Builders of machine tools, packaging lines and robots need an AC servo motor with a built-in encoder. It must turn one axis directly, controlled by a drive in a cabinet. The seller lists it online and ships it singly, so a bent plug or a dead encoder on arrival means a heavy and costly return.

The motor bolts to machines already in the field. They take a 180 mm square flange with a 114.3 mm pilot, 3.2 mm high, and four M12 bolts on a 200 mm circle. The plain shaft end is 35 mm in diameter and 76 mm long, with its tip 79 mm in front of the mounting face. Existing cables end in MIL-DTL-5015 plugs: four pins in shell size 22 for power, 17 pins in shell size 20 for the encoder. Both plug in from above. The encoder gets 5 V and answers over a serial pair.

The maker is an electric-motor works. Coils must be wound by machine, and special tooling must pay back within two years.

| Need | Target or limit |
|---|---|
| Volume | 10,000 a year |
| Works cost | at most 380 euros |
| Output | 2.9 kW, 18.6 N m at 1500 rpm |
| Peak torque, top speed | 45.1 N m, 3000 rpm |
| Drive | three-phase, 400 V |
| Load at the shaft tip | 1470 N radial, 490 N axial |
| Position | at least 100,000 counts a turn |
| Length behind the mounting face | at most 215 mm |
| Height above the shaft axis | at most 155 mm |
| Mass | at most 20 kg |
| Sealing | IP67, except where the shaft leaves |
| Rated conditions | 40 °C, oil mist, bolted to a steel plate 550 × 550 × 30 mm |
| Shipping | works after a 0.5 m drop in its carton |

## Design

**1. Where the heat can go**

IP67 rules out air through the motor. The outside is about 0.1 m², so at 60 K above the air and 10 W/m²K it sheds only 60 W. The rest must cross the flange into the machine. The stator therefore needs a tight metal path to the flange.

**2. Direct drive with short coil ends**

A 3:1 gear stage would cut the active length from 78 to 26 mm. The stage would use up about what that saves, add backlash and cost, and run the rotor at 9000 rpm. We drive directly.

The stator bore is 94 mm and the stack 78 mm long. Peak torque means 45.1 / 0.047 = 960 N on 0.023 m² of bore, or 42 kPa; rated torque means 17 kPa.

Coils that span a whole pole would reach 47 mm round the slots and cross each other. Allowing 35 mm for them at each end, against 13 mm for our bobbins, takes the body from 192 to 236 mm. So each of the 12 teeth gets its own needle-wound coil: 34 turns of 1.5 mm wire, four coils in series per phase. The 2.4 mm needle has a 3.3 mm lane.

- Torque: an estimated 1.66 N m/A, so the peak needs 45.1 / 1.66 = 27 A.
- Voltage at 3000 rpm: √3 × 1.66 × 314 / 3 = 301 V of back-EMF. The drop in the windings comes on top and has to be worked out before a 400 V drive is known to suffice.
- Copper loss at 11.9 A: 3 × 11.9² × 0.41 Ω = 174 W.

Twelve teeth and eight poles cog every 15°. Two rows of magnets, set off by 7.5°, cancel most of it.

**3. An extruded frame between two castings**

A cast-iron frame would add 720 cm³ × 4.5 g/cm³ = 3.2 kg, and 18 kg would become 21. Die-cast aluminium would need 117 × tan 1.5° = 3.1 mm of draft per side, most of it to be bored away again. The cost aim favours an extrusion: one cheap die gives the outline and the screw ports.

The corners are set back to a 172 mm circle, which leaves 14 mm from each M12 bolt's centre to the frame. The stator is 0.2 mm larger than its seat, is shrunk in and is pinned. About 0.05 mm of grip should remain with the frame at 100 °C, but the sheets' limits of ±0.06 mm can use that up: the shrink must grow or the limits narrow. The rear socket is 160 mm, smaller than the stator, so both sockets and the stator seat are bored from the front in one chucking.

**4. Shaft and bearings under the tip load**

The bearing centres lie 106.5 mm apart, and the tip is 102.5 mm ahead of the front one. The front bearing carries 1470 × 209 / 106.5 = 2.9 kN and the rear 1.4 kN. We use a 6209 and a 6206. Bending at the root of the 35 mm end is 1470 × 76 / 4209 = 27 MPa. The 1 mm fillet raises it about 2.5 times, to 68 MPa; C45 endures some 200 MPa in rotating bending.

The front bearing locates the shaft both ways. Its seat is 0.03 mm tight in aluminium, and that grip is gone about 40 K above room temperature. The seal plate therefore also clamps the outer ring. Four M5 screws at 4 N m give about 17 kN, and friction on two faces holds 17 × 0.15 × 2 = 5 kN when cold. An O-ring seals the plate, because its nose seats on the bearing before its rim can touch the flange.

The rear bearing floats against a wave washer, in a steel sleeve that expands as the bearing does.

**5. An encoder with its own bearings**

A resolver read to 12 bits gives 4,096 counts. We need an optical disc: 2048 lines × 64 = 131,072.

A disc fixed straight to the motor shaft would save two bearings. But 490 N overcomes the washer's 170 N, and the shaft then shifts by the front bearing's axial play, which can use up much of the 0.2 mm optical gap. So the disc, detector and two small bearings form one unit. Its shaft is screwed rigidly to the motor's, and a 0.3 mm spring plate on two posts keeps its housing from turning.

The cover is cast with 2.5 mm walls, because a dropped carton may land on this end.

**6. Plugs and wires**

The power receptacle's solder cups reach 10 mm below its flange, and the frame's top wall is under 10 mm thick. A 23.5 mm pedestal gives the leads room to bend. They loop through its hollow nose, which leaves slack for soldering, and drop through a lined window to the coils. Earth has its own screw in the frame.

Four encoder wires, for 5 V and the serial pair, run once round the encoder to a plug. The shield goes to a lug on the rear bracket.

**7. Making**

- **Flange, seal plate, rear bracket, pedestal, encoder housing and cover:** die-cast A380, chosen for 10,000 a year. They need draft, and 0.6 mm of stock on machined faces.
- **Frame:** 6063-T6, extruded, sawn, bored, drilled and tapped.
- **Stator and rotor sheets:** 0.5 mm M400-50A from progressive dies. The slug from the stator's bore is large enough for a rotor sheet. Half the rotor sheets are turned over, so one die makes both magnet rows.
- **Balance rings and spring plate:** stamped from 304 and 301 strip.
- **Shaft and bearing sleeve:** turned C45. The shaft is hardened under the seal and ground.
- **Encoder shaft, disc hub and posts:** turned 303.
- **Bobbins and lamp holder:** moulded PBT-GF30.
- **Gaskets and label:** NBR and PET, cut on steel-rule dies.
- **Encoder boards:** FR4, etched and populated.
- **Bought:** bearings, seals, magnets, slot paper, wire, resin, glass disc, reticle, lamp, receptacles and screws.

**8. Assembly and service**

1. Bond the stator sheets, line the slots, fit the bobbins, wind, connect and pot.
2. Pin the frame, heat it and shrink it over the stator.
3. Build the rotor: front ring, key, core, rear ring, magnets, glass band. Balance it and press on the rear bearing.
4. Press the front bearing into the flange, fit both to the shaft, then add the retaining ring and the seal plate.
5. Screw the rear bracket, with sleeve and washer, to the frame.
6. Guide the rotor in, held at both ends against the magnets' pull, and fit the flange screws.
7. Fit the grommet, earth lug, pedestal and power receptacle.
8. Set the finished encoder on the shaft. Tighten its centre screw first, then the post screws.
9. Connect the shield and plug, close the cover and stick on the label.

With the motor off its machine, the seal plate comes out by two jacking threads. The encoder comes off from behind once its cover is open.

**9. Check against the brief**

| Target | Verdict |
|---|---|
| 10,000 a year | not shown; cycle times and payback are still to be calculated |
| 380 euros | not costed; served by the extruded frame, castings, shared rotor die and lack of a temperature sensor |
| Rated and peak torque, 3000 rpm, on a 400 V drive, at 40 °C on the given plate | to be tested; estimates need 11.9 A, about 28 A with losses, and 301 V plus the windings' drop |
| Tip loads | shaft met by calculation, at 68 of some 200 MPa; axial met, as the flange's lip and the screwed seal plate hold the front bearing both ways, even if heat eases the clamp; front seat to be tested: it carries 2.9 kN, and its clamp holds 5 kN when cold but less when hot, by an amount not yet calculated |
| 100,000 counts | met: 131,072 |
| 215 mm behind the face | met: 192 mm |
| 155 mm above the axis | met: 137 mm, at the power receptacle |
| 20 kg | met: 18 kg |
| Flange, shaft, plugs | met: 180 mm square, 114.3 × 3.2 mm pilot, 200 mm circle, 35 × 76 mm end, 4 and 17 pins |
| IP67 | to be tested; the shaft seal is excepted. Against oil mist the seals are NBR |
| 0.5 m drop | to be tested; the glass disc is the risk, and the carton that must guard the receptacles isn't designed yet |

Weak spots:

- With the full radial load at the tip all the time at 1500 rpm, the front bearing lasts about 15,000 h: (32 / 2.9)³ million turns.
- There is no winding sensor, so the drive must work out overload from current. Open: buyers must be asked whether theirs can; if not, a sensor goes in.
- The encoder board may reach 100 °C, and its plug is rated for 105 °C. That stays open until the board's heat is calculated or a hotter-rated plug chosen.
- The disc is centred to 0.003 mm, which at a track radius of 19 mm is an error of about 3 counts. The counts are resolution, not accuracy.

design.py (build123d, millimetres) builds the pieces and their assembly, and ends with product, the parts list, where each made piece names the folder of its shop programs. Its other words: bodies: what moves as one, the first standing still; joins: how the copies of a body hold; joints: a tree, each at 0 in the pose drawn; cables: drawn only; order: each copy with the way it comes from, and how far; show: about six seconds of the product at work; stands: false if it is held, hung or bolted down; mounted: what a wall, door or bench holds; in_place: wound, tied or threaded where it sits; yearly: how many are made in a year; spec: the ratings, loads, sizes and flows of such a product; drives: what moves each axis; tools: tool points with their payload; tolerances: datums, sizes and fits that matter, by piece. Part 1 of 3:

FILE: design.py
"""AC servo motor with encoder: 2.9 kW, 18.6 N m at 1500 rpm, 400 V, 180 mm flange.

Coaxial pieces are built about Z, which points from the shaft end to the encoder, with Y up.
A size named ..._AT is a station: the distance behind the flange's mounting face.
"""
import functools
import math

from build123d import *


# Shop practice
STOCK = 0.6  # on die-cast faces that are machined
DRAFT, POCKET_DRAFT, PLASTIC_DRAFT = 1.5, 3, 0.5
LEAD_IN = 0.5
UNDERCUT_W, UNDERCUT_H = 2, 0.4  # relief grooves at ground shoulders
PILOT_PLAY, SPIGOT_PLAY, BOND_PLAY, DOWEL_PRESS = 0.03, 0.01, 0.02, 0.02  # spigots are transition fits, and are drawn home by their screws
PITCH = {2: 0.4, 2.5: 0.45, 3: 0.5, 4: 0.7, 5: 0.8, 8: 1.25, 10: 1.5}
TAP_DRILL = {2: 1.6, 2.5: 2.05, 3: 2.5, 4: 3.3, 5: 4.2, 8: 6.8, 10: 8.5}
CLEARANCE = {2: 2.2, 2.5: 2.9, 3: 3.4, 4: 4.5, 5: 5.5, 8: 9, 10: 11}
DRILL_POINT = 140
GASKET_T, GASKET_GAP, GASKET_LIP = 1.5, 1.2, 0.5  # flat gaskets are squeezed by a fifth

# Flange: 180 square, pilot 114.3 (0/-0.025), four holes for M12 on a 200 circle
FLANGE_W, FLANGE_R, FLANGE_T, FLANGE_DRAFT = 180, 30, 18, 1.2
PILOT_D, PILOT_H, PILOT_CHAMFER, PILOT_RIM_D, PILOT_BEVEL_H = 114.3, 3.2, 0.5, 112.4, 1.3
MOUNTING_PCD, MOUNTING_D = 200, 13.5
RELIEF_ID, RELIEF_OD = 124, 156
RELIEF_INNER_H, RELIEF_OUTER_H = 4.2, 0.3  # the cast relief is coated, the turned face is masked
TIE_PCD, FRONT_TIE_ANGLE, FRONT_TIE_M, FRONT_TIE_L = 183, 30, 10, 25
TIE_CBORE_D, TIE_CBORE_H = 17.5, 10.5
RECESS_D = 107.2
FLANGE_WEB, FLANGE_RIM, DISH_AT, RECESS_WALL_D, RECESS_BACK_AT = 4.5, 3, 8.5, 116, 12  # walls behind the face
FRONT_HUB_D, FRONT_LIP_D, FRONT_LIP_T = 94.4, 78, 4.5  # the lip takes the clamp of the plate screws, 17 kN at 4 N m each
FLANGE_RIB_T, FLANGE_RIB_AT, RIBS, ROOT_R = 3, 20, 8, 0.8
MOUNTING_BOSS_D, TIE_BOSS_D, DOWEL_PAD_W = 21, 22.5, 7
PLATE_BOSS_D, PLATE_BOSS_AT, PLATE_TAP_H, PLATE_DRILL_H = 10, 24.5, 12.5, 14

# Spigots with O-rings and dowels at both ends of the frame
SPIGOT_D, SPIGOT_ID, SPIGOT_L = 163, 156, 7
REAR_SPIGOT_D, REAR_SPIGOT_ID = 160, 154  # smaller than the stator, so that both sockets and its seat are bored in one chucking
ORING_ID, REAR_ORING_ID, ORING_CORD, ORING_GROOVE_W, ORING_GROOVE_FROM = 160, 157, 2, 2.7, 2
DOWEL_D, DOWEL_L, DOWEL_IN, DOWEL_SPOT, DOWEL_PLAY, DOWEL_ROOM, REAM_ROOM = 4, 10, 6, (0, -85.5), 0.2, 0.6, 0.8  # the spigots centre, the dowels only clock

# Seal plate and oil seal (JIS B 2402, 45 x 62 x 9)
PLATE_D, PLATE_T, PLATE_AT = 106, 10, -2.5
PLATE_GAP, PLATE_ORING_ID = 0.2, 82  # the nose clamps the bearing before the plate can seat, and an O-ring seals it
PLATE_PCD, PLATE_M, PLATE_SCREW_L, PLATE_CBORE_D, PLATE_CBORE_H = 94, 5, 16, 10, 5.2
JACK_M, JACK_PITCH, JACK_DRILL = 6, 0.75, 5.3  # two screw holes are tapped for jacking screws, which draw the plate
PLATE_DISH_D, PLATE_DISH_H = 76, 3.5
POCKET_ID, POCKET_OD, POCKET_H, POCKET_FROM, POCKET_TO, POCKET_R = 81.5, 99.5, 5, 5.5, 34.5, 1.6
EJECTOR_D, EJECTOR_H = 7, 0.25
SEAL_D, SEAL_W, SEAL_SQUEEZE = 62, 9, 0.2
SEAL_SINK, SEAL_LEAD_L, SEAL_LEAD_ANGLE = 0.3, 1, 20  # its seat is to ISO 6194-1
SEAL_LIP_D, SEAL_LIP_T, SEAL_WALL_D, NOSE_ID, NOSE_GROOVE_AT = 52, 1.3, 69, 77, 8  # back of the plate

# Bearings (ISO 15), retaining ring (DIN 471) and wave washer
FRONT_BORE, FRONT_OD, FRONT_W, FRONT_BEARING_AT = 45, 85, 19, 14
REAR_BORE, REAR_OD, REAR_W, REAR_BEARING_AT = 30, 62, 16, 122
SMALL_BORE, SMALL_OD, SMALL_W, SMALL_BEARING_AT, SHIM_ID, SHIM_T = 8, 16, 5, 157, 14, 0.2
SEAT_PRESS, SEAT_PLAY, TRACK_UNDER = 0.015, 0.02, 0.05  # the front bearing passes over the seal track without touching it
OUTER_PRESS = 0.03
CLIP_T, CLIP_GROOVE_D, CLIP_GROOVE_W, CLIP_B, CLIP_LUG = 1.75, 42.5, 1.85, 4.7, 6.7
WAVE_ID, WAVE_OD, WAVE_T, WAVE_GAP, WAVE_PRELOAD, WAVES = 52.5, 61.5, 0.6, 2.4, 0.3, 4
SLEEVE_OD, SLEEVE_PRESS, SLEEVE_PLAY = 68, 0.09, 0.02  # the bore is sized last, after pressing, to G6: the bearing floats in it

# Shaft: end 35 (+0.01/0) x 76, centre holes DIN 332
TIP_AT, SHAFT_D, SHOULDER_AT, TIP_CHAMFER, SHAFT_FILLET = -79, 35, -3, 1, 1
FRONT_CENTRE = (3.15, 6.7, 7)  # pilot, mouth, depth
REAR_CENTRE, CENTRE_M, CENTRE_TAP_H = (3.3, 6.7, 14), 4, 11.5  # tapped for the encoder's screw
COLLAR_D, CORE_SEAT_D, CORE_SEAT_TO, REAR_SHOULDER_D, TAIL_D, TAIL_AT = 55, 50, 121, 37, 20, 146
STUB_D, STUB_L = 14, 5  # pilot for the encoder shaft
KEY_W, KEY_H, KEY_L, KEY_DEPTH, CORE_PRESS = 8, 7, 70, 4, 0.06  # DIN 6885 A

# Frame
FRAME_W, FRAME_L, LOBE_W, WAIST_D, LOBE_R = 179.5, 117, 108, 172, 1
SLOT_X, SLOT_W, SLOT_H = 31, 5, 8
FLUTE_FROM, FLUTE_PITCH, FLUTES, FLUTE_W, FLUTE_H = 34.6, 1.55, 10, 0.8, 0.5
LEDGE_FLUTE_FROM, LEDGE_FLUTES = 70.5, 12
FRONT_TAP_H, REAR_TAP_H, REAR_TIE_ANGLE, REAR_TIE_M, REAR_TIE_L = 21, 18, 60, 8, 25
FRONT_PORT_D, REAR_PORT_D, PORT_RUN_OUT = 7, 5.5, 4.5  # the ports are extruded small and drilled
RAW_BORE_D, FRONT_SOCKET_L, SOCKET_CHAMFER = 158, 9, 0.8
WINDOW_W, WINDOW_L, WINDOW_AT, STATOR_PIN_AT = 26, 9, 122.5, 90
GROMMET_WALL, GROMMET_L, GROMMET_SQUEEZE = 0.7, 7, 0.1
LABEL_W, LABEL_L, LABEL_T, LABEL_R, LABEL_AT = 26, 37, 0.2, 1.5, 47

# Stator: 12 slots, tooth coils of 34 turns of one 1.5 mm wire in three layers, from a needle 2.4 wide; four in series, star; 1.66 N m/A
SHEET_T, SHEETS, STACK_AT = 0.5, 156, 39
STATOR_OD, STATOR_ID, STATOR_SHRINK, TEETH = 162, 94, 0.2, 12
TOOTH_W, TOOTH_FROM, TOOTH_TO, SLOT_MOUTH = 14, 49, 70.5, 3.8
NOTCH_W, NOTCH_H = 4.1, 1.5
LINER_T, LINER_CUFF = 0.25, 2  # one piece of paper lines each slot from end to end, and turns into its mouth
BOBBIN_WALL, BOBBIN_PLAY, BOBBIN_H, SADDLE_H, SKIRT_T, SKIRT_L = 1.5, 0.05, 13, 2, 1, 6  # the skirts lap the paper
WIRE_NOTCH_X, WIRE_NOTCH_W, CHEEK_GAP, NEEDLE_LANE, COIL_ROWS = 5, 3.6, 1, 3.3, 7
SPLICE_W, SPLICE_L, SPLICE_X, SPLICE_LIFT = 5.5, 9, 13, 1

# Rotor: 8 poles, two rows of magnets set off against cogging
POLES, SKEW, ROTOR_OD = 8, 7.5, 82
MAGNET_H, MAGNET_EDGE, MAGNET_ARC, BAND_T = 5, 1.6, 43, 0.4
MAGNET_L, GLUE_LINE = 38.6, 0.05
STOP_W, STOP_H = 1.2, 0.8
COUNTER_HOLE_D, COUNTER_HOLE_Y = 2.5, -30  # in each sheet; it balances what the key leaves empty of its way
RING_OD, RING_T = 76, 4  # below the magnets, and inside the flange's lip

# Rear bracket
BRACKET_T, BRACKET_R = 10, 3
BRACKET_WEB, BRACKET_RIM, REAR_HUB_D, TAIL_HOLE_D, BRACKET_RIB_T, REAR_TIE_BOSS_W = 4.5, 3, 77, 26, 3, 13
MOUNT_SEAT_H, BRACKET_BOSS_D, BRACKET_BOSS_H, LOBE_CORE_D, LOBE_CORE_SPOT = 1, 8, 2, 5, (48.5, 70.2)
COVER_TAP_H, COVER_DRILL_H, MOUNT_TAP_H, MOUNT_DRILL_H = 8.5, 9.8, 8, 9.2

# Pedestal, about the axis of the power receptacle
POWER_AT, PEDESTAL_H, PEDESTAL_R, KNEE_BLEND = 120, 23.5, 2.5, 1.2
PEDESTAL_ROWS = [(0, 49.5, -41, 21.5), (11.5, 48.5, -40.3, 21.1), (PEDESTAL_H, 41.4, -20.7, 20.7)]  # height, width, front, back
WELL_D, WELL_FLOOR, PEDESTAL_WALL, PEDESTAL_RIM, PEDESTAL_POCKET_H = 35, 5, 3, 2.2, 13.5
PASSAGE_W, PASSAGE_H, PASSAGE_FROM = 15, 16.5, -24
LAND_W, LAND_FROM, LAND_TO, LAND_R, LAND_PLAY = 32, -16, 10.5, 8, 0.4  # the bare land seats on the bare frame: it earths the pedestal and sets the gasket's squeeze
SPOT_FACE_D, SPOT_FACE_H = 7.5, 0.3
PEDESTAL_M, PEDESTAL_SCREW_L, PEDESTAL_SCREWS = 4, 12, [(-11, -6.2), (11, -6.2)]
EARTH_SPOT, EARTH_W, EARTH_L, EARTH_SCREW_L, WASHER_OD, WASHER_T = (0, -10), 10, 21, 8, 9, 0.5
LUG_T, LUG_L, LUG_BARREL_L = 0.8, 10, 5
EARTH_LUG, SHIELD_LUG = (8, 4.3, 3.6), (6, 3.2, 2.8)  # ring, hole, barrel

# Receptacles to MIL-DTL-5015: flange, hole spacing, thread, shell length, back barrel
POWER_SHELL = dict(flange=41.3, holes=31.75, thread=34.9, length=18, barrel=31.8)  # 22-22, 1-3/8-18 UNEF
SIGNAL_SHELL = dict(flange=38.1, holes=29.4, thread=31.75, length=19, barrel=28.6)  # 20-29, 1-1/4-18 UNEF
SHELL_FLANGE_T, SHELL_R, SHELL_PITCH, SHELL_WALL, BARREL_L, INSERT_H, CUP_L, CUP_FLOOR, PIN_SET_BACK = 3.2, 3, 25.4 / 18, 2.1, 6, 5, 4, 1, 2
SHELL_M, SHELL_HOLE_D, SHELL_SCREW_L, SHELL_TAP_H, SHELL_DRILL_H, BARREL_PLAY, PIN_COLLAR_L = 3, 3.1, 10, 6, 6.8, 0.9, 2
TOOTHED_ID, TOOTHED_OD, TOOTHED_T = 3.2, 6, 0.4  # DIN 6798 A: its teeth cut the paint, and earth the shell
# Contacts are lettered clockwise from the key, seen on the pins (MIL-STD-1651); the key lies toward the shaft end
KEY_ANGLE = 270
POWER_PIN_D, POWER_PINS = 3.6, dict(A=(-5, -5), B=(-5, 5), C=(5, 5), D=(5, -5))
SIGNAL_PIN_D, SIGNAL_RINGS = 1.6, [(9.8, "ABCDEFGHJKLM"), (4.4, "NPRST")]  # radius and letters

# Encoder: optical, 2048 lines x 64 = 131072 counts a turn, with index and commutation tracks
# Its shaft is screwed rigidly to the motor's; a spring plate on two posts keeps its housing from turning, and keeps the bracket's heat from it
SPRING_T, SPRING_HOLE_D, SPRING_CORNER, SPRING_R, LEAF_W, LEAF_REACH, SLIT_W, EYE_D, EYE_ROOM_D = 0.3, 27, 22, 3, 1.5, 17, 1.5, 7, 10
HEAD_T, CUP_DEPTH, SMALL_SHOULDER_D, SPINDLE_END_AT, CENTRE_SCREW_L, CENTRE_HOLE_D = 9.4, 5.5, 10.4, 176.5, 35, 8.5
MOUNT_D, MOUNT_L, MOUNT_PCD, MOUNT_M, MOUNT_SCREW_L, MOUNT_PLAY, MOUNT_EDGE = 8, 14, 74, 3, 20, 0.1, 0.3
HOUSING_AT, HOUSING_D, HOUSING_T, HOUSING_HUB_D, HOUSING_LIP_D, HOUSING_LIP_T = 160, 65, 5, 23, 13.6, 1
SPRING_PCD, SPRING_PAD_D, SPRING_SCREW_L = 54, 7, 6
HOLDER_SEAT_H, DETECTOR_PAD_D, HUB_EDGE, HUB_END_AT = 1, 5.5, 0.3, 173
HUB_FLANGE_D, HUB_FLANGE_T, DISC_D, DISC_ID, DISC_T, DISC_AT, TRACK_R = 20, 1.5, 43, 14, 1, 170.5, 19
DISC_PLAY = 0.3  # room to centre the disc by its track
SENSOR_W, SENSOR_H, RETICLE_W, RETICLE_T, OPTICAL_GAP, GAP_SHIM_T = 4, 0.9, 4.5, 0.5, 0.2, 0.3  # the shim under the hub is chosen to give the gap
HOLDER_D, HOLDER_WALL, HOLDER_BOSS_D, BRIDGE_W, LAMP_BARREL_D, HEADER_SLOT = 62, 2, 6.5, 22, 8, (15.5, 3.2)
LAMP_D, LAMP_H, LAMP_PLAY, LAMP_PITCH, LAMP_HOLE_D = 4.7, 5.5, 0.1, 2.54, 0.9
LAMP_RIM_D, LAMP_RIM_T, LAMP_TAB, LAMP_TAB_ANGLE, LAMP_LIFT = 5.4, 0.4, 1, 135, 0.5  # JEDEC TO-46; its metal base stands clear of the board's pads
LAMP_RIM_PLAY, LAMP_RECESS_H = 0.4, 1.2  # room in the holder round rim and tab
BOARD_T, BOARD_AT, BOARD_PCD, BOARD_M, BOARD_SCREW_L, BOARD_HOLE_D = 1.6, 178.5, 54, 2.5, 20, 2.7
DETECTOR_W, DETECTOR_L, DETECTOR_Y, DETECTOR_R = 26, 13.5, -20, 4
DETECTOR_M, DETECTOR_SCREW_L, DETECTOR_SCREWS = 2, 6, [(-10, -22), (10, -22)]
HEADER_PINS, HEADER_PITCH, HEADER_Y, HEADER_HOLE_D, HEADER_W, HEADER_H, POST_W = 10, 1.27, -25, 0.65, 2.1, 1.5, 0.4
STRIP_H, STRIP_HOLE_D, STRIP_GRIP, POST_IN = 4.4, 0.7, 0.04, 3.2
SOCKET_PINS, SOCKET_PITCH, SOCKET_Y, SOCKET_HOLE_D = 4, 2, 23, 0.8  # Molex Micro-Latch, side entry
SOCKET_W, SOCKET_BACK, SOCKET_MOUTH, SOCKET_H, PLUG_W, PLUG_H, PLUG_IN, PLUG_OUT, PLUG_GRIP = 10, 1.3, 6, 4.8, 8.5, 3.4, 4.8, 2, 0.06
SHIELD_SPOT, SHIELD_SCREW_L = (0, 49), 6

# Encoder cover
END_AT, COVER_D, COVER_WALL, COVER_R, FOOT_T, FOOT_D = 192, 94, 2.5, 2, 6, 100
TOWER_W, TOWER_Y, TOWER_ROOF, SIGNAL_AT = 43, 65, 5.5, 170
RAIL_X, RAIL_W, RAIL_H, RAIL_FROM = 15.5, 9.6, 9, 4.5  # rails under the roof keep the receptacle's screw holes blind
COVER_PCD, COVER_EAR_D, COVER_M, COVER_SCREW_L = 106, 11, 4, 12

# Leads
LEAD_D, LEAD_BEND, LOOM_R, LOOM_LEVELS = 2.1, 6.5, 77.5, dict(U=125, V=122.75, W=120.5)
LOOP_Y, LOOP_Z, LOOP_LANES, RETURN_Z = -24.5, 9, dict(A=-3.3, B=-5.5, C=5.5, D=3.3), 6
SIGNAL_WIRE_D, HARNESS_R, HARNESS_PITCH, HARNESS_END, HARNESS_BEND = 1.1, 40, 1.5, 405, 4

# Sizes that follow
AXIS_H = FLANGE_W / 2
TOP_Y = FRAME_W / 2
BRACKET_AT = FLANGE_T + FRAME_L
BODY_END_AT = BRACKET_AT + BRACKET_T
STACK_L = SHEETS * SHEET_T
STACK_END_AT = STACK_AT + STACK_L
RECESS_AT = PLATE_AT + PLATE_T + PLATE_GAP
COLLAR_AT = FRONT_BEARING_AT + FRONT_W
FRONT_HUB_END = COLLAR_AT + FRONT_LIP_T
SLEEVE_L = REAR_W + WAVE_GAP
REAR_HUB_Z = REAR_BEARING_AT - BRACKET_AT
REAR_FLOOR_Z = REAR_HUB_Z + SLEEVE_L
MOUNT_AT = BODY_END_AT - MOUNT_SEAT_H
SPRING_AT = MOUNT_AT + MOUNT_L
SPRING_PAD_Z = SPRING_AT + SPRING_T - HOUSING_AT
HOUSING_NOSE_Z = SMALL_BEARING_AT - 1 - HOUSING_AT
GAP_SHIM_AT = SMALL_BEARING_AT + 2 * SMALL_W + SHIM_T
HUB_AT = GAP_SHIM_AT + GAP_SHIM_T
HOUSING_STOP_Z = GAP_SHIM_AT - HOUSING_AT
RETICLE_AT = DISC_AT - OPTICAL_GAP - RETICLE_T
DETECTOR_AT = RETICLE_AT - SENSOR_H - BOARD_T
STUB_END_AT = TAIL_AT + STUB_L
SEAT_Z = WELL_FLOOR - SPOT_FACE_H
HOLDER_AT = HOUSING_AT + HOUSING_T - HOLDER_SEAT_H
HOLDER_H = BOARD_AT - HOLDER_AT
COVER_AT = BODY_END_AT + GASKET_GAP
COVER_L = END_AT - COVER_AT
HALF_SLOT = 180 / TEETH


def run(height, angle):
    """How far a face that leans by angle moves over height."""
    return height * math.tan(math.radians(angle))


def polar(radius, angle):
    return radius * math.cos(math.radians(angle)), radius * math.sin(math.radians(angle))


def between(start, end, share):
    return tuple(a + share * (b - a) for a, b in zip(start, end))


def circle_of(pcd, count, first):
    return [polar(pcd / 2, first + k * 360 / count) for k in range(count)]


def row_of(count, pitch, y):
    return [((k - (count - 1) / 2) * pitch, y) for k in range(count)]


def square_of(side):
    return [(i * side / 2, j * side / 2) for i, j in ((1, 1), (-1, 1), (-1, -1), (1, -1))]


MOUNTING_HOLES = circle_of(MOUNTING_PCD, 4, 45)
FRONT_TIES = circle_of(TIE_PCD, 4, FRONT_TIE_ANGLE)
REAR_TIES = circle_of(TIE_PCD, 4, REAR_TIE_ANGLE)
PLATE_SCREWS = circle_of(PLATE_PCD, 4, 45)
COVER_SCREWS = circle_of(COVER_PCD, 4, 45)
BOARD_SCREWS = circle_of(BOARD_PCD, 4, 45)
JACK_HOLES = PLATE_SCREWS[::2]
MOUNT_SCREWS = circle_of(MOUNT_PCD, 2, 90)
SPRING_SCREWS = circle_of(SPRING_PCD, 2, 0)
SIGNAL_PINS = {letter: polar(radius, KEY_ANGLE - k * 360 / len(letters)) for radius, letters in SIGNAL_RINGS for k, letter in enumerate(letters)}
HEADER_HOLES = row_of(HEADER_PINS, HEADER_PITCH, HEADER_Y)
SOCKET_HOLES = row_of(SOCKET_PINS, SOCKET_PITCH, SOCKET_Y)
LAMP_HOLES = row_of(2, LAMP_PITCH, -TRACK_R)
ON_BASE = (Align.CENTER, Align.CENTER, Align.MIN)
HANGING = (Align.CENTER, Align.CENTER, Align.MAX)


def polygon(points, plane=Plane.XY):
    """A sketch through (x, y) corners; a third number rounds that corner."""
    with BuildSketch() as sketch:
        with BuildLine():
            Polyline(*[p[:2] for p in points], close=True)
        make_face()
        for x, y, radius in (p for p in points if len(p) == 3):
            fillet(sketch.vertices().sort_by_distance((x, y, 0))[0], radius)
    return plane * sketch.sketch


def section(*points):
    """A half section to revolve about Z, through (diameter, z) corners."""
    return polygon([(p[0] / 2, *p[1:]) for p in points], Plane.XZ)


def groove(inner, outer, z, width):
    return section((inner, z), (outer, z), (outer, z + width), (inner, z + width))


def discs(spots, d, z=0):
    with BuildSketch(Plane.XY.offset(z)) as sketch:
        with Locations(*spots):
            Circle(d / 2)
    return sketch.sketch


def drilling(d, depth, m=None, tapped=0):
    """The room of a hole that goes down from z = 0 and ends in the drill's point, tapped M m so deep."""
    thread = [(m, 0), (m, -tapped), (d, -tapped)] if m else [(d, 0)]
    with BuildPart() as hole:
        revolve(section((0, 0), *thread, (d, -depth), (0, -depth - run(d / 2, 90 - DRILL_POINT / 2))), Axis.Z)
    return hole.part


def reaming(d, depth):
    """The room of a dowel hole: drilled deeper than it is reamed."""
    return drilling(DOWEL_D - 0.2, depth + REAM_ROOM, d, depth)


def facing_front(spots, z):
    """Places for holes and screws that are entered from the shaft end."""
    return [Pos(x, y, z) * Rot(180, 0, 0) for x, y in spots]


def facing_back(spots, z):
    return [Pos(x, y, z) for x, y in spots]


def facing_up(spots, y, z):
    """Places on a top face at height y; spots are (across, along) from station z."""
    return [Pos(u, y, z + v) * Rot(-90, 0, 0) for u, v in spots]


def rib(r0, r1, z0, z1, thick, angle):
    """A drafted radial rib that stands on z0 and is so thick at z1."""
    root = thick / 2 + run(abs(z1 - z0), DRAFT)
    with BuildPart() as blade:
        end = Plane(origin=(*polar(r0, angle), 0), x_dir=(*polar(1, angle + 90), 0), z_dir=(*polar(1, angle), 0))
        extrude(polygon([(-root, z0), (root, z0), (thick / 2, z1), (-thick / 2, z1)], end), r1 - r0, dir=end.z_dir)
    return blade.part


def pockets(sketch, depth, way, draft=POCKET_DRAFT, floor_r=1):
    """Drafted pockets with rounded floors under the faces of a sketch; way is 1 or -1 along Z."""
    rooms = []
    for face in sketch.faces():
        with BuildPart() as room:
            extrude(face if face.normal_at().Z * way > 0 else -face, depth, taper=draft)
            fillet(room.faces().sort_by(Axis.Z)[-1 if way > 0 else 0].edges(), floor_r)
        rooms.append(room.part)
    return rooms


def spigot_line(socket, root, seat, way):
    """A frame spigot with its O-ring groove, from its shoulder at z = seat to its tip."""
    d = socket - SPIGOT_PLAY
    line = [(d, 0), (d, ORING_GROOVE_FROM), (root, ORING_GROOVE_FROM), (root, ORING_GROOVE_FROM + ORING_GROOVE_W),
            (d, ORING_GROOVE_FROM + ORING_GROOVE_W), (d, SPIGOT_L - LEAD_IN), (d - 2 * LEAD_IN, SPIGOT_L)]
    return [(dia, seat + way * z) for dia, z in line]


FRONT_SPIGOT, REAR_SPIGOT = spigot_line(SPIGOT_D, ORING_ID, FLANGE_T, 1), spigot_line(REAR_SPIGOT_D, REAR_ORING_ID, 0, -1)


# ---------------------------------------------------------------- housing

@functools.cache
def flange_casting():
    back, tip = FLANGE_T + STOCK, FLANGE_T + SPIGOT_L + STOCK
    with BuildPart() as flange:
        with BuildSketch(Plane.XY.offset(-STOCK)):
            RectangleRounded(FLANGE_W, FLANGE_W, FLANGE_R)
        extrude(amount=back + STOCK, taper=FLANGE_DRAFT)
        pilot, spigot = PILOT_D + 2 * STOCK, SPIGOT_D + 2 * STOCK
        revolve(section((0, -PILOT_H), (pilot - 2 * run(PILOT_H, POCKET_DRAFT), -PILOT_H), (pilot, -STOCK), (0, -STOCK)), Axis.Z)
        revolve(section((0, back), (spigot + 2 * run(SPIGOT_L, DRAFT), back), (spigot, tip), (FRONT_HUB_D + 2, tip), (FRONT_HUB_D + 2, FRONT_HUB_END), (0, FRONT_HUB_END)), Axis.Z)
        # dish between hub and spigot
        revolve(section((FRONT_HUB_D, FRONT_HUB_END), (FRONT_HUB_D + 2 * run(FRONT_HUB_END - RECESS_BACK_AT, 2), RECESS_BACK_AT, 2), (RECESS_WALL_D, RECESS_BACK_AT, 1.5),
                        (RECESS_WALL_D + 1, DISH_AT, 1.5), (SPIGOT_ID - 2 * run(tip - FLANGE_WEB, POCKET_DRAFT), FLANGE_WEB + 0.5, 2), (SPIGOT_ID, tip), (SPIGOT_ID, FRONT_HUB_END)), Axis.Z, mode=Mode.SUBTRACT)
        add([rib(FRONT_HUB_D / 2 - 1, SPIGOT_ID / 2 + 1, FLANGE_WEB, FLANGE_RIB_AT, FLANGE_RIB_T, (k + 0.5) * 360 / RIBS) for k in range(RIBS)])
        fillet(flange.edges(Select.NEW), ROOT_R)
        extrude(discs(PLATE_SCREWS, PLATE_BOSS_D + 1.4, RECESS_BACK_AT - 1), PLATE_BOSS_AT - RECESS_BACK_AT + 1, taper=POCKET_DRAFT)
        with PolarLocations(0, 4):
            add(pockets(Pos(0, 0, back) * flange_pocket_plan(), back - FLANGE_WEB, -1, 2, 0.8), mode=Mode.SUBTRACT)
        # relief in the mounting face
        revolve(section((RELIEF_ID - 0.4, -STOCK), (RELIEF_ID + 0.2, RELIEF_INNER_H, 0.6), (RELIEF_OD, RELIEF_OUTER_H), (RELIEF_OD + 0.2, -STOCK)), Axis.Z, mode=Mode.SUBTRACT)
        # cored recess and bearing bore
        recess, bore, lip = RECESS_D - STOCK, FRONT_OD - STOCK, FRONT_LIP_D - STOCK
        revolve(section((0, -PILOT_H), (PILOT_RIM_D, -PILOT_H), (recess, PILOT_BEVEL_H - PILOT_H), (recess - 2 * run(PLATE_T, POCKET_DRAFT), RECESS_AT - STOCK, 1), (bore, RECESS_AT - STOCK),
                        (bore - 2 * run(COLLAR_AT - RECESS_AT, DRAFT), COLLAR_AT - STOCK, 1), (lip, COLLAR_AT - STOCK), (lip - 0.4, FRONT_HUB_END), (0, FRONT_HUB_END)), Axis.Z, mode=Mode.SUBTRACT)
        # cored holes
        extrude(discs(MOUNTING_HOLES, MOUNTING_D - STOCK, -STOCK), back + STOCK, taper=DRAFT, mode=Mode.SUBTRACT)
        extrude(discs(PLATE_SCREWS, TAP_DRILL[PLATE_M] - STOCK, RECESS_AT - STOCK), PLATE_T, taper=POCKET_DRAFT, mode=Mode.SUBTRACT)
        extrude(discs(FRONT_TIES, TIE_CBORE_D - STOCK, -STOCK), TIE_CBORE_H, taper=POCKET_DRAFT, mode=Mode.SUBTRACT)
        extrude(discs(FRONT_TIES, CLEARANCE[FRONT_TIE_M] - STOCK, TIE_CBORE_H - STOCK), back + STOCK - TIE_CBORE_H, taper=POCKET_DRAFT, mode=Mode.SUBTRACT)
    return flange.part


def flange_pocket_plan():
    """Pockets in a quarter of the flange's back, between rim, spigot and bosses."""
    with BuildSketch() as quarter:
        RectangleRounded(FLANGE_W - 2 * FLANGE_RIM, FLANGE_W - 2 * FLANGE_RIM, FLANGE_R - FLANGE_RIM)
        with Locations((DOWEL_PAD_W / 2, DOWEL_PAD_W / 2)):
            Rectangle(FLANGE_W, FLANGE_W, align=(Align.MIN, Align.MIN), mode=Mode.INTERSECT)
        Circle(SPIGOT_D / 2 + 2 * STOCK, mode=Mode.SUBTRACT)
        add(discs(MOUNTING_HOLES[:1], MOUNTING_BOSS_D), mode=Mode.SUBTRACT)
        add(discs(FRONT_TIES[:1], TIE_BOSS_D), mode=Mode.SUBTRACT)
        with PolarLocations(MOUNTING_PCD / 2 + MOUNTING_BOSS_D / 2, 1, 45):
            Rectangle(MOUNTING_BOSS_D, MOUNTING_BOSS_D - 2, mode=Mode.SUBTRACT)
        fillet(quarter.vertices().filter_by(lambda v: max(v.X, v.Y) < FLANGE_W / 2 - FLANGE_RIM - 0.01 or abs(min(v.X, v.Y) - FLANGE_W / 2 + FLANGE_R) > 0.01), 1.6)
    return quarter.sketch


FLANGE_BORE = [(RECESS_D, -PILOT_H), (RECESS_D, RECESS_AT), (FRONT_OD + SEAT_PLAY + 2 * LEAD_IN, RECESS_AT), (FRONT_OD + SEAT_PLAY, RECESS_AT + 2 * SOCKET_CHAMFER),
               (FRONT_OD + SEAT_PLAY, FRONT_BEARING_AT), (FRONT_OD - OUTER_PRESS, FRONT_BEARING_AT + LEAD_IN), (FRONT_OD - OUTER_PRESS, COLLAR_AT, ROOT_R), (FRONT_LIP_D, COLLAR_AT), (FRONT_LIP_D, FRONT_HUB_END)]
FLANGE_PILOT = [(PILOT_D - 2 * PILOT_CHAMFER, -PILOT_H), (PILOT_D, PILOT_CHAMFER - PILOT_H), (PILOT_D, 0)]
SWING_D = 1.5 * FLANGE_W


def make_flange():
    tip = FLANGE_T + SPIGOT_L
    with BuildPart() as flange:
        add(flange_casting())
        revolve(section(*FLANGE_PILOT, (SWING_D, 0), (SWING_D, -PILOT_H)), Axis.Z, mode=Mode.SUBTRACT)
        revolve(section((0, -PILOT_H), *FLANGE_BORE, (0, FRONT_HUB_END)), Axis.Z, mode=Mode.SUBTRACT)
        revolve(section((SWING_D, FLANGE_T), *FRONT_SPIGOT, (SPIGOT_ID - 4, tip), (SPIGOT_ID - 4, tip + 2), (SWING_D, tip + 2)), Axis.Z, mode=Mode.SUBTRACT)
        with Locations(*facing_front(MOUNTING_HOLES, 0)):
            Hole(MOUNTING_D / 2, FLANGE_T + 1)
        with Locations(*facing_front(FRONT_TIES, 0)):
            CounterBoreHole(CLEARANCE[FRONT_TIE_M] / 2, TIE_CBORE_D / 2, TIE_CBORE_H, FLANGE_T + 1)
        with Locations(*facing_front(PLATE_SCREWS, RECESS_AT)):
            add(drilling(TAP_DRILL[PLATE_M], PLATE_DRILL_H, PLATE_M, PLATE_TAP_H), mode=Mode.SUBTRACT)
        with Locations((*DOWEL_SPOT, FLANGE_T)):
            add(reaming(DOWEL_D + DOWEL_PLAY, DOWEL_L - DOWEL_IN + DOWEL_ROOM), mode=Mode.SUBTRACT)
    return flange.part


def plate_pocket_plan():
    with BuildSketch() as plan:
        for quarter in range(0, 360, 90):
            for side in (1, -1):
                add(polygon([(0, 0), polar(PLATE_D, quarter + side * POCKET_FROM), polar(PLATE_D, quarter + side * POCKET_TO)][::side]))
        Circle(POCKET_OD / 2, mode=Mode.INTERSECT)
        Circle(POCKET_ID / 2, mode=Mode.SUBTRACT)
        fillet(plan.vertices(), POCKET_R)
    return plan.sketch


SEAL_BACK_Z = PLATE_DISH_H + SEAL_SINK + SEAL_W
NOSE_Z = FRONT_BEARING_AT - PLATE_AT
NOSE_D = FRONT_OD - PILOT_PLAY
PLATE_BORE = [(SEAL_D + 2 * run(SEAL_LEAD_L, SEAL_LEAD_ANGLE), PLATE_DISH_H), (SEAL_D, PLATE_DISH_H + SEAL_LEAD_L), (SEAL_D, SEAL_BACK_Z), (SEAL_LIP_D, SEAL_BACK_Z), (SEAL_LIP_D, SEAL_BACK_Z + SEAL_LIP_T)]
PLATE_NOSE = [(NOSE_D - 2 * LEAD_IN, NOSE_Z), (NOSE_D, NOSE_Z - LEAD_IN), (NOSE_D, PLATE_T)]


@functools.cache
def seal_plate_casting():
    back, nose, lip = PLATE_T + STOCK, NOSE_Z + STOCK, SEAL_BACK_Z + SEAL_LIP_T
    marks = [polar((POCKET_ID + POCKET_OD) / 4, quarter + side * (POCKET_FROM + POCKET_TO) / 2) for quarter in range(0, 360, 90) for side in (1, -1)]
    with BuildPart() as plate:
        revolve(section((PLATE_D, 0), (PLATE_D + 2 * run(back, DRAFT), back), (FRONT_OD + 3 * STOCK, back, 0.8), (FRONT_OD + 2 * STOCK, nose), (NOSE_ID, nose),
                        (NOSE_ID - 0.9, NOSE_GROOVE_AT, 1.2), (SEAL_WALL_D + 0.7, NOSE_GROOVE_AT, 1.2), (SEAL_WALL_D, lip), (SEAL_LIP_D - 2 * STOCK, lip), (SEAL_LIP_D - STOCK, SEAL_BACK_Z - STOCK),
                        (SEAL_D - STOCK - 2 * run(SEAL_W, POCKET_DRAFT), SEAL_BACK_Z - STOCK, 0.8), (SEAL_D - STOCK, PLATE_DISH_H), (PLATE_DISH_D - 0.7, PLATE_DISH_H, 1.2), (PLATE_DISH_D, 0)), Axis.Z)
        add(pockets(plate_pocket_plan(), POCKET_H, 1, 4, 0.8), mode=Mode.SUBTRACT)
        extrude(discs(marks, EJECTOR_D - 0.5, POCKET_H - 0.01), EJECTOR_H, taper=10, mode=Mode.SUBTRACT)
        extrude(discs(PLATE_SCREWS, PLATE_CBORE_D - STOCK), PLATE_CBORE_H - STOCK, taper=4, mode=Mode.SUBTRACT)
        extrude(discs(PLATE_SCREWS, JACK_DRILL - STOCK, PLATE_CBORE_H - STOCK), back + STOCK - PLATE_CBORE_H, taper=4, mode=Mode.SUBTRACT)
    return plate.part


def make_seal_plate():
    with BuildPart() as plate:
        add(seal_plate_casting())
        revolve(section((0, PLATE_DISH_H), *PLATE_BORE, (0, SEAL_BACK_Z + SEAL_LIP_T)), Axis.Z, mode=Mode.SUBTRACT)
        revolve(section((0, NOSE_Z), *PLATE_NOSE, (PLATE_D + 2, PLATE_T), (PLATE_D + 2, NOSE_Z + 2), (0, NOSE_Z + 2)), Axis.Z, mode=Mode.SUBTRACT)
        revolve(groove(PLATE_ORING_ID, FRONT_OD + 1, PLATE_T + ORING_GROOVE_FROM, ORING_GROOVE_W), Axis.Z, mode=Mode.SUBTRACT)
        with Locations(*facing_front(PLATE_SCREWS, 0)):
            CounterBoreHole(CLEARANCE[PLATE_M] / 2, PLATE_CBORE_D / 2, PLATE_CBORE_H, PLATE_T + 1)
        with Locations(*facing_front(JACK_HOLES, 0)):
            Hole(JACK_M / 2, PLATE_T + 1)
    return plate.part


def lobed_outline(inset, radius):
    """The outline of frame and bracket: four lobes, set back at the corners for the mounting bolts."""
    with BuildSketch() as outline:
        Rectangle(LOBE_W - 2 * inset, FRAME_W - 2 * inset)
        Rectangle(FRAME_W - 2 * inset, LOBE_W - 2 * inset)
        Circle(WAIST_D / 2 - inset)
        fillet(outline.vertices(), radius)
    return outline.sketch


@functools.cache
def frame_profile():
    flute = [(-FLUTE_W / 2, 0), (0, -FLUTE_H), (FLUTE_W / 2, 0), (0, FLUTE_H)]
    with BuildSketch() as side:
        with Locations((SLOT_X, TOP_Y)):
            RectangleRounded(SLOT_W, 2 * SLOT_H, 1)
        with Locations(*[(FLUTE_FROM + k * FLUTE_PITCH, TOP_Y) for k in range(FLUTES)]):
            Polygon(*flute, align=None)
        with Locations(*[(LOBE_W / 2, LEDGE_FLUTE_FROM + k * FLUTE_PITCH) for k in range(LEDGE_FLUTES)]):
            Polygon(*flute, rotation=90, align=None)
        mirror(about=Plane.YZ)
    with BuildSketch() as profile:
        add(lobed_outline(0, LOBE_R))
        with PolarLocations(0, 4):
            add(side.sketch, mode=Mode.SUBTRACT)
        Circle(RAW_BORE_D / 2, mode=Mode.SUBTRACT)
        add(discs(FRONT_TIES, FRONT_PORT_D), mode=Mode.SUBTRACT)
        add(discs(REAR_TIES, REAR_PORT_D), mode=Mode.SUBTRACT)
    return profile.sketch


STATOR_STOP_Z = STACK_END_AT - FLANGE_T
FRAME_BORE = [(SPIGOT_D + 2 * LEAD_IN, 0), (SPIGOT_D, 2 * SOCKET_CHAMFER), (SPIGOT_D, FRONT_SOCKET_L), (STATOR_OD, FRONT_SOCKET_L + 2),
              (STATOR_OD, STATOR_STOP_Z), (REAR_SPIGOT_D, STATOR_STOP_Z + (STATOR_OD - REAR_SPIGOT_D) / 2)]
FRAME_REAR_LEAD = [(REAR_SPIGOT_D + 2 * LEAD_IN, FRAME_L), (REAR_SPIGOT_D, FRAME_L - 2 * SOCKET_CHAMFER)]


def make_frame():
    wall = TOP_Y - REAR_SPIGOT_D / 2 + 3
    with BuildPart() as frame:
        extrude(frame_profile(), FRAME_L, dir=(0, 0, 1))
        revolve(section((0, 0), *FRAME_BORE, *FRAME_REAR_LEAD[::-1], (0, FRAME_L)), Axis.Z, mode=Mode.SUBTRACT)
        with Locations(*facing_front(FRONT_TIES, 0)):
            add(drilling(TAP_DRILL[FRONT_TIE_M], FRONT_TAP_H + PORT_RUN_OUT, FRONT_TIE_M, FRONT_TAP_H), mode=Mode.SUBTRACT)
        with Locations(*facing_back(REAR_TIES, FRAME_L)):
            add(drilling(TAP_DRILL[REAR_TIE_M], REAR_TAP_H + PORT_RUN_OUT, REAR_TIE_M, REAR_TAP_H), mode=Mode.SUBTRACT)
        with Locations(*facing_front([DOWEL_SPOT], 0), *facing_back([DOWEL_SPOT], FRAME_L)):
            add(reaming(DOWEL_D - DOWEL_PRESS, DOWEL_IN), mode=Mode.SUBTRACT)
        with BuildSketch(*facing_up([(0, 0)], TOP_Y, WINDOW_AT - FLANGE_T)):
            SlotOverall(WINDOW_W, WINDOW_L)
        extrude(amount=-wall, mode=Mode.SUBTRACT)
        with Locations(*facing_up([*PEDESTAL_SCREWS, EARTH_SPOT], TOP_Y, POWER_AT - FLANGE_T)):
            Hole(PEDESTAL_M / 2, wall)
        with Locations(*facing_up([(0, 0)], TOP_Y, STATOR_PIN_AT - FLANGE_T)):
            Hole((DOWEL_D - DOWEL_PRESS) / 2, wall)
    return frame.part


def bracket_pocket_plan():
    """Pockets in a quarter of the bracket's front."""
    edge, ledge, pad, boss = TOP_Y - BRACKET_RIM, LOBE_W / 2 - BRACKET_RIM, DOWEL_PAD_W / 2, REAR_TIES[0][0] - REAR_TIE_BOSS_W / 2
    with BuildSketch() as quarter:
        add(polygon([(ledge, pad), (edge, pad), (edge, ledge), (ledge, ledge)]))
        add(polygon([(pad, ledge), (boss, ledge), (boss, edge), (pad, edge)]))
        Circle(REAR_SPIGOT_D / 2 + 2 * STOCK, mode=Mode.SUBTRACT)
        fillet(quarter.vertices(), 1.2)
        add(discs([LOBE_CORE_SPOT], LOBE_CORE_D))
    return quarter.sketch


@functools.cache
def rear_bracket_casting():
    back, tip, hub, web = BRACKET_T + STOCK, -SPIGOT_L - STOCK, REAR_HUB_Z - STOCK, BRACKET_T - BRACKET_WEB
    spigot, bore = REAR_SPIGOT_D + 2 * STOCK, SLEEVE_OD - STOCK
    with BuildPart() as bracket:
        extrude(Pos(0, 0, -STOCK) * lobed_outline(0, BRACKET_R), back + STOCK, taper=DRAFT)
        revolve(section((0, -STOCK), (spigot + 2 * run(SPIGOT_L, DRAFT), -STOCK), (spigot, tip), (REAR_HUB_D + 2, tip), (REAR_HUB_D + 2, hub), (0, hub)), Axis.Z)
        revolve(section((REAR_HUB_D, hub), (REAR_HUB_D + 2 * run(web - hub, 2.5), web, 2), (REAR_SPIGOT_ID - 2 * run(web - tip, 2), web, 2), (REAR_SPIGOT_ID, tip), (REAR_SPIGOT_ID, hub)), Axis.Z, mode=Mode.SUBTRACT)
        add([rib(REAR_HUB_D / 2 - 1, REAR_SPIGOT_ID / 2 + 1, web + 1, 0, BRACKET_RIB_T, (k + 0.5) * 360 / RIBS) for k in range(RIBS)])
        fillet(bracket.edges(Select.NEW), ROOT_R)
        with Locations(*facing_front([*COVER_SCREWS, *MOUNT_SCREWS, SHIELD_SPOT], web + 1)):
            Cone(BRACKET_BOSS_D / 2 + 0.5, BRACKET_BOSS_D / 2, web + 1 + BRACKET_BOSS_H, align=ON_BASE)
        with PolarLocations(0, 4):
            add(pockets(Pos(0, 0, -STOCK) * bracket_pocket_plan(), web + STOCK, 1, POCKET_DRAFT, 0.6), mode=Mode.SUBTRACT)
        revolve(section((0, hub), (bore, hub), (bore - 2 * run(SLEEVE_L, 2), REAR_FLOOR_Z - STOCK, 1), (TAIL_HOLE_D - STOCK, REAR_FLOOR_Z - STOCK),
                        (TAIL_HOLE_D - 2 * STOCK, back), (0, back)), Axis.Z, mode=Mode.SUBTRACT)
        extrude(discs(REAR_TIES, CLEARANCE[REAR_TIE_M] - STOCK, -STOCK), back + STOCK, taper=POCKET_DRAFT, mode=Mode.SUBTRACT)
    return bracket.part


BRACKET_BORE = [(SLEEVE_OD + 2 * LEAD_IN, REAR_HUB_Z), (SLEEVE_OD, REAR_HUB_Z + LEAD_IN), (SLEEVE_OD, REAR_FLOOR_Z), (TAIL_HOLE_D, REAR_FLOOR_Z), (TAIL_HOLE_D, BRACKET_T)]


def make_rear_bracket():
    with BuildPart() as bracket:
        add(rear_bracket_casting())
        revolve(section((SWING_D, 0), *REAR_SPIGOT, (REAR_SPIGOT_ID - 4, -SPIGOT_L), (REAR_SPIGOT_ID - 4, -SPIGOT_L - 2), (SWING_D, -SPIGOT_L - 2)), Axis.Z, mode=Mode.SUBTRACT)
        revolve(section((0, REAR_HUB_Z - 2), (REAR_HUB_D + 4, REAR_HUB_Z - 2), (REAR_HUB_D + 4, REAR_HUB_Z), *BRACKET_BORE,
                        (SWING_D, BRACKET_T), (SWING_D, BRACKET_T + 2), (0, BRACKET_T + 2)), Axis.Z, mode=Mode.SUBTRACT)
        with Locations(*facing_back(REAR_TIES, BRACKET_T)):
            Hole(CLEARANCE[REAR_TIE_M] / 2, BRACKET_T + 1)
        with Locations(*facing_back(COVER_SCREWS, BRACKET_T)):
            add(drilling(TAP_DRILL[COVER_M], COVER_DRILL_H, COVER_M, COVER_TAP_H), mode=Mode.SUBTRACT)
        with Locations(*facing_back(MOUNT_SCREWS, BRACKET_T)):
            Hole(MOUNT_D / 2, MOUNT_SEAT_H)
        with Locations(*facing_back(MOUNT_SCREWS, BRACKET_T - MOUNT_SEAT_H), *facing_back([SHIELD_SPOT], BRACKET_T)):
            add(drilling(TAP_DRILL[MOUNT_M], MOUNT_DRILL_H, MOUNT_M, MOUNT_TAP_H), mode=Mode.SUBTRACT)
        with Locations(*facing_front([DOWEL_SPOT], 0)):
            add(reaming(DOWEL_D + DOWEL_PLAY, DOWEL_L - DOWEL_IN + DOWEL_ROOM), mode=Mode.SUBTRACT)
    return bracket.part


def chamfered_tube(outer, inner, length, edge=LEAD_IN):
    return section((inner + 2 * edge, 0), (outer - 2 * edge, 0), (outer, edge), (outer, length - edge), (outer - 2 * edge, length),
                   (inner + 2 * edge, length), (inner, length - edge), (inner, edge))


def make_bearing_sleeve():
    with BuildPart() as sleeve:
        revolve(chamfered_tube(SLEEVE_OD + SLEEVE_PRESS, REAR_OD + SLEEVE_PLAY, SLEEVE_L), Axis.Z)
    return sleeve.part


def make_label():
    with BuildPart() as label:
        with BuildSketch():
            RectangleRounded(LABEL_W, LABEL_L, LABEL_R)
        extrude(amount=LABEL_T)
    return label.part

# ---------------------------------------------------------------- stator

def slot_side(y, gap):
    """How far from a tooth's middle the slot's middle is at height y, less half a gap."""
    return run(y, HALF_SLOT) - gap / 2 / math.cos(math.radians(HALF_SLOT))


def slot_outline(start=STATOR_ID / 2 - 4, inset=0):
    """The slot beside the top tooth, from its mouth round to its mouth, so far off the iron."""
    flank, low, high = TOOTH_W / 2 + inset, TOOTH_FROM + inset, TOOTH_TO - inset
    half = [(slot_side(y, SLOT_MOUTH - 2 * inset), y) for y in (start, low)] + [(flank, low), (flank, high)]
    across = [tuple(Vector(-x, y).rotate(Axis.Z, -2 * HALF_SLOT))[:2] for x, y in half]
    return [*half, (slot_side(high, 0), high), *across[::-1]]


def make_stator_lamination():
    with BuildPart() as sheet:
        with BuildSketch():
            Circle((STATOR_OD + STATOR_SHRINK) / 2)
            Circle(STATOR_ID / 2, mode=Mode.SUBTRACT)
            with PolarLocations(0, TEETH):
                add(polygon(slot_outline()[::-1]), mode=Mode.SUBTRACT)
            with Locations((0, STATOR_OD / 2)):
                Rectangle(NOTCH_W, 2 * NOTCH_H, mode=Mode.SUBTRACT)
        extrude(amount=SHEET_T)
    return sheet.part


def make_slot_liner():
    cuff = TOOTH_FROM - LINER_CUFF
    with BuildPart() as liner:
        extrude(polygon(slot_outline(cuff)[::-1] + slot_outline(cuff, LINER_T)), STACK_L, dir=(0, 0, 1))
    return liner.part


BOBBIN_INSET = LINER_T + BOBBIN_PLAY
BOBBIN_X, BOBBIN_FROM, BOBBIN_TO = TOOTH_W / 2 + BOBBIN_INSET, TOOTH_FROM + BOBBIN_INSET, TOOTH_TO - BOBBIN_INSET
COIL_X, COIL_FROM, COIL_TO = BOBBIN_X + SKIRT_T, BOBBIN_FROM + SKIRT_T, BOBBIN_TO - SKIRT_T
CHEEK_FROM, CHEEK_TO = COIL_FROM - BOBBIN_WALL, COIL_TO + BOBBIN_WALL


def make_bobbin():
    """Half a bobbin for the top tooth: two skirts lap the slot liners below z = 0, saddle and cheeks stand above."""
    inner, outer = slot_side(BOBBIN_FROM, NEEDLE_LANE), slot_side(COIL_TO, CHEEK_GAP)
    skirt = [(BOBBIN_X, BOBBIN_FROM), (inner, BOBBIN_FROM), (inner, COIL_FROM), (COIL_X, COIL_FROM), (COIL_X, COIL_TO), (outer, COIL_TO), (outer, BOBBIN_TO), (BOBBIN_X, BOBBIN_TO)]
    with BuildPart() as bobbin:
        for side in (1, -1):
            extrude(polygon([(side * x, -y) for x, y in skirt][::-side], Plane.XY.rotated((180, 0, 0))), SKIRT_L, taper=PLASTIC_DRAFT)
        extrude(polygon([(-COIL_X, 0), (COIL_X, 0), (COIL_X, SADDLE_H, SADDLE_H - 0.1), (-COIL_X, SADDLE_H, SADDLE_H - 0.1)], Plane.XZ.offset(-COIL_FROM + 0.5)), COIL_TO - COIL_FROM + 1, dir=(0, 1, 0))
        for y, half, height in ((CHEEK_FROM, inner, BOBBIN_H - 4), (COIL_TO, outer, BOBBIN_H)):
            with BuildSketch():
                with Locations((0, y + BOBBIN_WALL / 2)):
                    Rectangle(2 * half, BOBBIN_WALL)
            extrude(amount=height, taper=PLASTIC_DRAFT)
        for x in (-WIRE_NOTCH_X, WIRE_NOTCH_X):
            notch = [(x - WIRE_NOTCH_W / 2, 1), (x + WIRE_NOTCH_W / 2, 1), (x + WIRE_NOTCH_W / 2 + 0.3, BOBBIN_H), (x - WIRE_NOTCH_W / 2 - 0.3, BOBBIN_H)]
            extrude(polygon(notch, Plane.XZ.offset(-COIL_TO)), BOBBIN_WALL, dir=(0, 1, 0), mode=Mode.SUBTRACT)
    return bobbin.part


def make_coil():
    """The coil on the top tooth, about the middle of the stack: rows of wire that grow with the slot."""
    step = (COIL_TO - COIL_FROM) / COIL_ROWS
    wide, long = 2 * COIL_X, STACK_L + 2 * SADDLE_H
    with BuildPart() as coil:
        for row in range(COIL_ROWS):
            y = COIL_FROM + row * step
            build = slot_side(y + step / 3, NEEDLE_LANE) - COIL_X
            with BuildPart(mode=Mode.ADD) as turns:
                with BuildSketch(Plane.XZ.offset(-y)):
                    RectangleRounded(wide + 2 * build, long + 2 * build, build + SADDLE_H - 0.1)
                extrude(amount=-step)
                fillet(turns.edges().group_by(Axis.Y)[0] + turns.edges().group_by(Axis.Y)[-1], 0.4 * step)
        with BuildSketch(Plane.XZ):
            RectangleRounded(wide, long, SADDLE_H - 0.1)
        extrude(amount=-TOOTH_TO, mode=Mode.SUBTRACT)
    return coil.part


def make_encapsulation():
    """Resin that fills the slots and covers the coil ends, between the cheeks of the bobbins; about the middle of the stack."""
    rows = []  # it also runs between the wires and out to the iron
    for y in (COIL_FROM - 1, COIL_TO + 1):
        build = slot_side(y, NEEDLE_LANE) - COIL_X
        with BuildSketch(Plane.XZ.offset(-y)) as row:
            RectangleRounded(2 * (COIL_X + build), STACK_L + 2 * (SADDLE_H + build), build + SADDLE_H - 0.1)
        rows.append(row.sketch)
    with BuildPart() as coil:
        loft(rows, ruled=True)
    with BuildPart() as resin:
        with BuildSketch():
            RegularPolygon(COIL_TO, TEETH, major_radius=False, rotation=HALF_SLOT)
            RegularPolygon(COIL_FROM, TEETH, major_radius=False, rotation=HALF_SLOT, mode=Mode.SUBTRACT)
        extrude(amount=STACK_L / 2 + BOBBIN_H, both=True)
        with PolarLocations(0, TEETH):
            add(coil.part, mode=Mode.SUBTRACT)
    return resin.part


def make_star_splice():
    """Joins the ends of the three phases; it is bonded to the top bobbin, clear of the iron."""
    with BuildPart() as splice:
        Box(SPLICE_W, SPLICE_W, SPLICE_L, align=ON_BASE)
        fillet(splice.edges(), 1.2)
    return splice.part


# ---------------------------------------------------------------- rotor

FRONT_SEAT_D, REAR_SEAT_D, CORE_D = FRONT_BORE + SEAT_PRESS, REAR_BORE + SEAT_PRESS, CORE_SEAT_D + CORE_PRESS
STUB_SEAT_D, RING_AT = STUB_D - SEAT_PLAY, STACK_AT - RING_T
TRACK_D, TRACK_TO = FRONT_BORE - TRACK_UNDER, FRONT_BEARING_AT - CLIP_GROOVE_W / 2
REAR_SEAT_TO = REAR_BEARING_AT + REAR_W + 1
SHAFT_FRONT = [(SHAFT_D - 2 * TIP_CHAMFER, TIP_AT), (SHAFT_D, TIP_AT + TIP_CHAMFER), (SHAFT_D, SHOULDER_AT, SHAFT_FILLET), (FRONT_SEAT_D - 0.8, SHOULDER_AT), (FRONT_SEAT_D, SHOULDER_AT + 1),
               (FRONT_SEAT_D, COLLAR_AT), (COLLAR_D - 2 * LEAD_IN, COLLAR_AT), (COLLAR_D, COLLAR_AT + LEAD_IN), (COLLAR_D, RING_AT)]
SHAFT_REAR = [(STUB_SEAT_D - 2 * LEAD_IN, STUB_END_AT), (STUB_SEAT_D, STUB_END_AT - LEAD_IN), (STUB_SEAT_D, TAIL_AT), (TAIL_D, TAIL_AT),
              (TAIL_D, REAR_SEAT_TO), (REAR_SEAT_D - 2 * LEAD_IN, REAR_SEAT_TO), (REAR_SEAT_D, REAR_SEAT_TO - 1), (REAR_SEAT_D, REAR_BEARING_AT),
              (REAR_SHOULDER_D, REAR_BEARING_AT), (REAR_SHOULDER_D, CORE_SEAT_TO), (CORE_D - 2 * LEAD_IN, CORE_SEAT_TO), (CORE_D, CORE_SEAT_TO - 1), (CORE_D, RING_AT)]
FRONT_GROOVES = [(CLIP_GROOVE_D, FRONT_BEARING_AT - CLIP_GROOVE_W, CLIP_GROOVE_W), (FRONT_BORE - 2 * UNDERCUT_H, COLLAR_AT - UNDERCUT_W, UNDERCUT_W)]  # root, from, width
REAR_GROOVES = [(STUB_D - 2 * UNDERCUT_H, TAIL_AT, UNDERCUT_W / 2), (REAR_BORE - 2 * UNDERCUT_H, REAR_BEARING_AT, UNDERCUT_W), (CORE_SEAT_D - 2 * UNDERCUT_H, RING_AT, UNDERCUT_W / 2)]


def centre_hole(pilot, mouth, depth, *thread):
    with BuildPart() as hole:
        add(drilling(pilot, depth, *thread))
        Cone(0, mouth / 2, run(mouth / 2, 60), align=HANGING)
    return hole.part


def make_shaft():
    with BuildPart() as shaft:
        revolve(section((0, TIP_AT), *SHAFT_FRONT, *SHAFT_REAR[::-1], (0, STUB_END_AT)), Axis.Z)
        for d, z, width in [(TRACK_D, SHOULDER_AT, TRACK_TO - SHOULDER_AT), *FRONT_GROOVES, *REAR_GROOVES]:
            revolve(groove(d, COLLAR_D, z, width), Axis.Z, mode=Mode.SUBTRACT)
        with Locations(*facing_front([(0, 0)], TIP_AT)):
            add(centre_hole(*FRONT_CENTRE), mode=Mode.SUBTRACT)
        with Locations((0, 0, STUB_END_AT)):
            add(centre_hole(*REAR_CENTRE, CENTRE_M, CENTRE_TAP_H), mode=Mode.SUBTRACT)
        with BuildSketch(*facing_up([(0, 0)], CORE_SEAT_D / 2 - KEY_DEPTH, STACK_AT + STACK_L / 2)):
            SlotOverall(KEY_L, KEY_W, rotation=90)
        extrude(amount=KEY_H, mode=Mode.SUBTRACT)
    return shaft.part


def make_key():
    with BuildPart() as key:
        with BuildSketch():
            SlotOverall(KEY_L, KEY_W, rotation=90)
        extrude(amount=KEY_H)
    return key.part


KEYWAY_TO = CORE_SEAT_D / 2 - KEY_DEPTH + KEY_H + 0.3
FIRST_POLE = 90 + SKEW / 2


def rotor_sheet_outline():
    """The stops between the magnets stand half the skew off the keyway: a sheet that is turned over makes the other row."""
    with BuildSketch() as outline:
        Circle(ROTOR_OD / 2)
        with PolarLocations(ROTOR_OD / 2, POLES, FIRST_POLE + 180 / POLES):
            Rectangle(2 * STOP_H, STOP_W)
    return outline.sketch


def make_rotor_lamination():
    with BuildPart() as sheet:
        with BuildSketch():
            add(rotor_sheet_outline())
            Circle(CORE_SEAT_D / 2, mode=Mode.SUBTRACT)
            Rectangle(KEY_W + 0.04, KEYWAY_TO, align=(Align.CENTER, Align.MIN), mode=Mode.SUBTRACT)
            add(discs([(0, COUNTER_HOLE_Y)], COUNTER_HOLE_D), mode=Mode.SUBTRACT)
        extrude(amount=SHEET_T)
    return sheet.part


def make_magnet():
    foot, crown, half = ROTOR_OD / 2 + GLUE_LINE, ROTOR_OD / 2 + MAGNET_H, MAGNET_ARC / 2
    with BuildPart() as magnet:
        with BuildSketch():
            with BuildLine():
                ThreePointArc(polar(foot, -half), (foot, 0), polar(foot, half))
                Line(polar(foot, half), polar(foot + MAGNET_EDGE, half))
                ThreePointArc(polar(foot + MAGNET_EDGE, half), (crown, 0), polar(foot + MAGNET_EDGE, -half))
                Line(polar(foot + MAGNET_EDGE, -half), polar(foot, -half))
            make_face()
        extrude(amount=MAGNET_L / 2, both=True)
    return magnet.part


def make_magnet_band():
    with BuildPart() as band:
        with BuildSketch():
            Circle(ROTOR_OD / 2 + MAGNET_H + BAND_T)
            Circle(ROTOR_OD / 2 + MAGNET_H, mode=Mode.SUBTRACT)
        extrude(amount=STACK_L)
    return band.part


RING_BORE = [(CORE_SEAT_D + 0.8, 0), (CORE_SEAT_D, 0.4), (CORE_SEAT_D, RING_T)]


def make_balance_ring():
    """Clamps the stack, and is drilled on the balancing machine: a hole of 6 x 3 takes off 21 g mm, a row of them 100."""
    with BuildPart() as ring:  # the holes differ from rotor to rotor and are left out
        revolve(section(*RING_BORE, (RING_OD, RING_T), (RING_OD, 0)), Axis.Z)
    return ring.part


# ---------------------------------------------------------------- power connection

def pedestal_row(height, width, front, back, grow=0):
    with BuildSketch(Plane.XY.offset(height)) as row:
        with Locations((0, (front + back) / 2)):
            RectangleRounded(width + 2 * grow, back - front + 2 * grow, max(PEDESTAL_R + grow, 1.5))
    return row.sketch
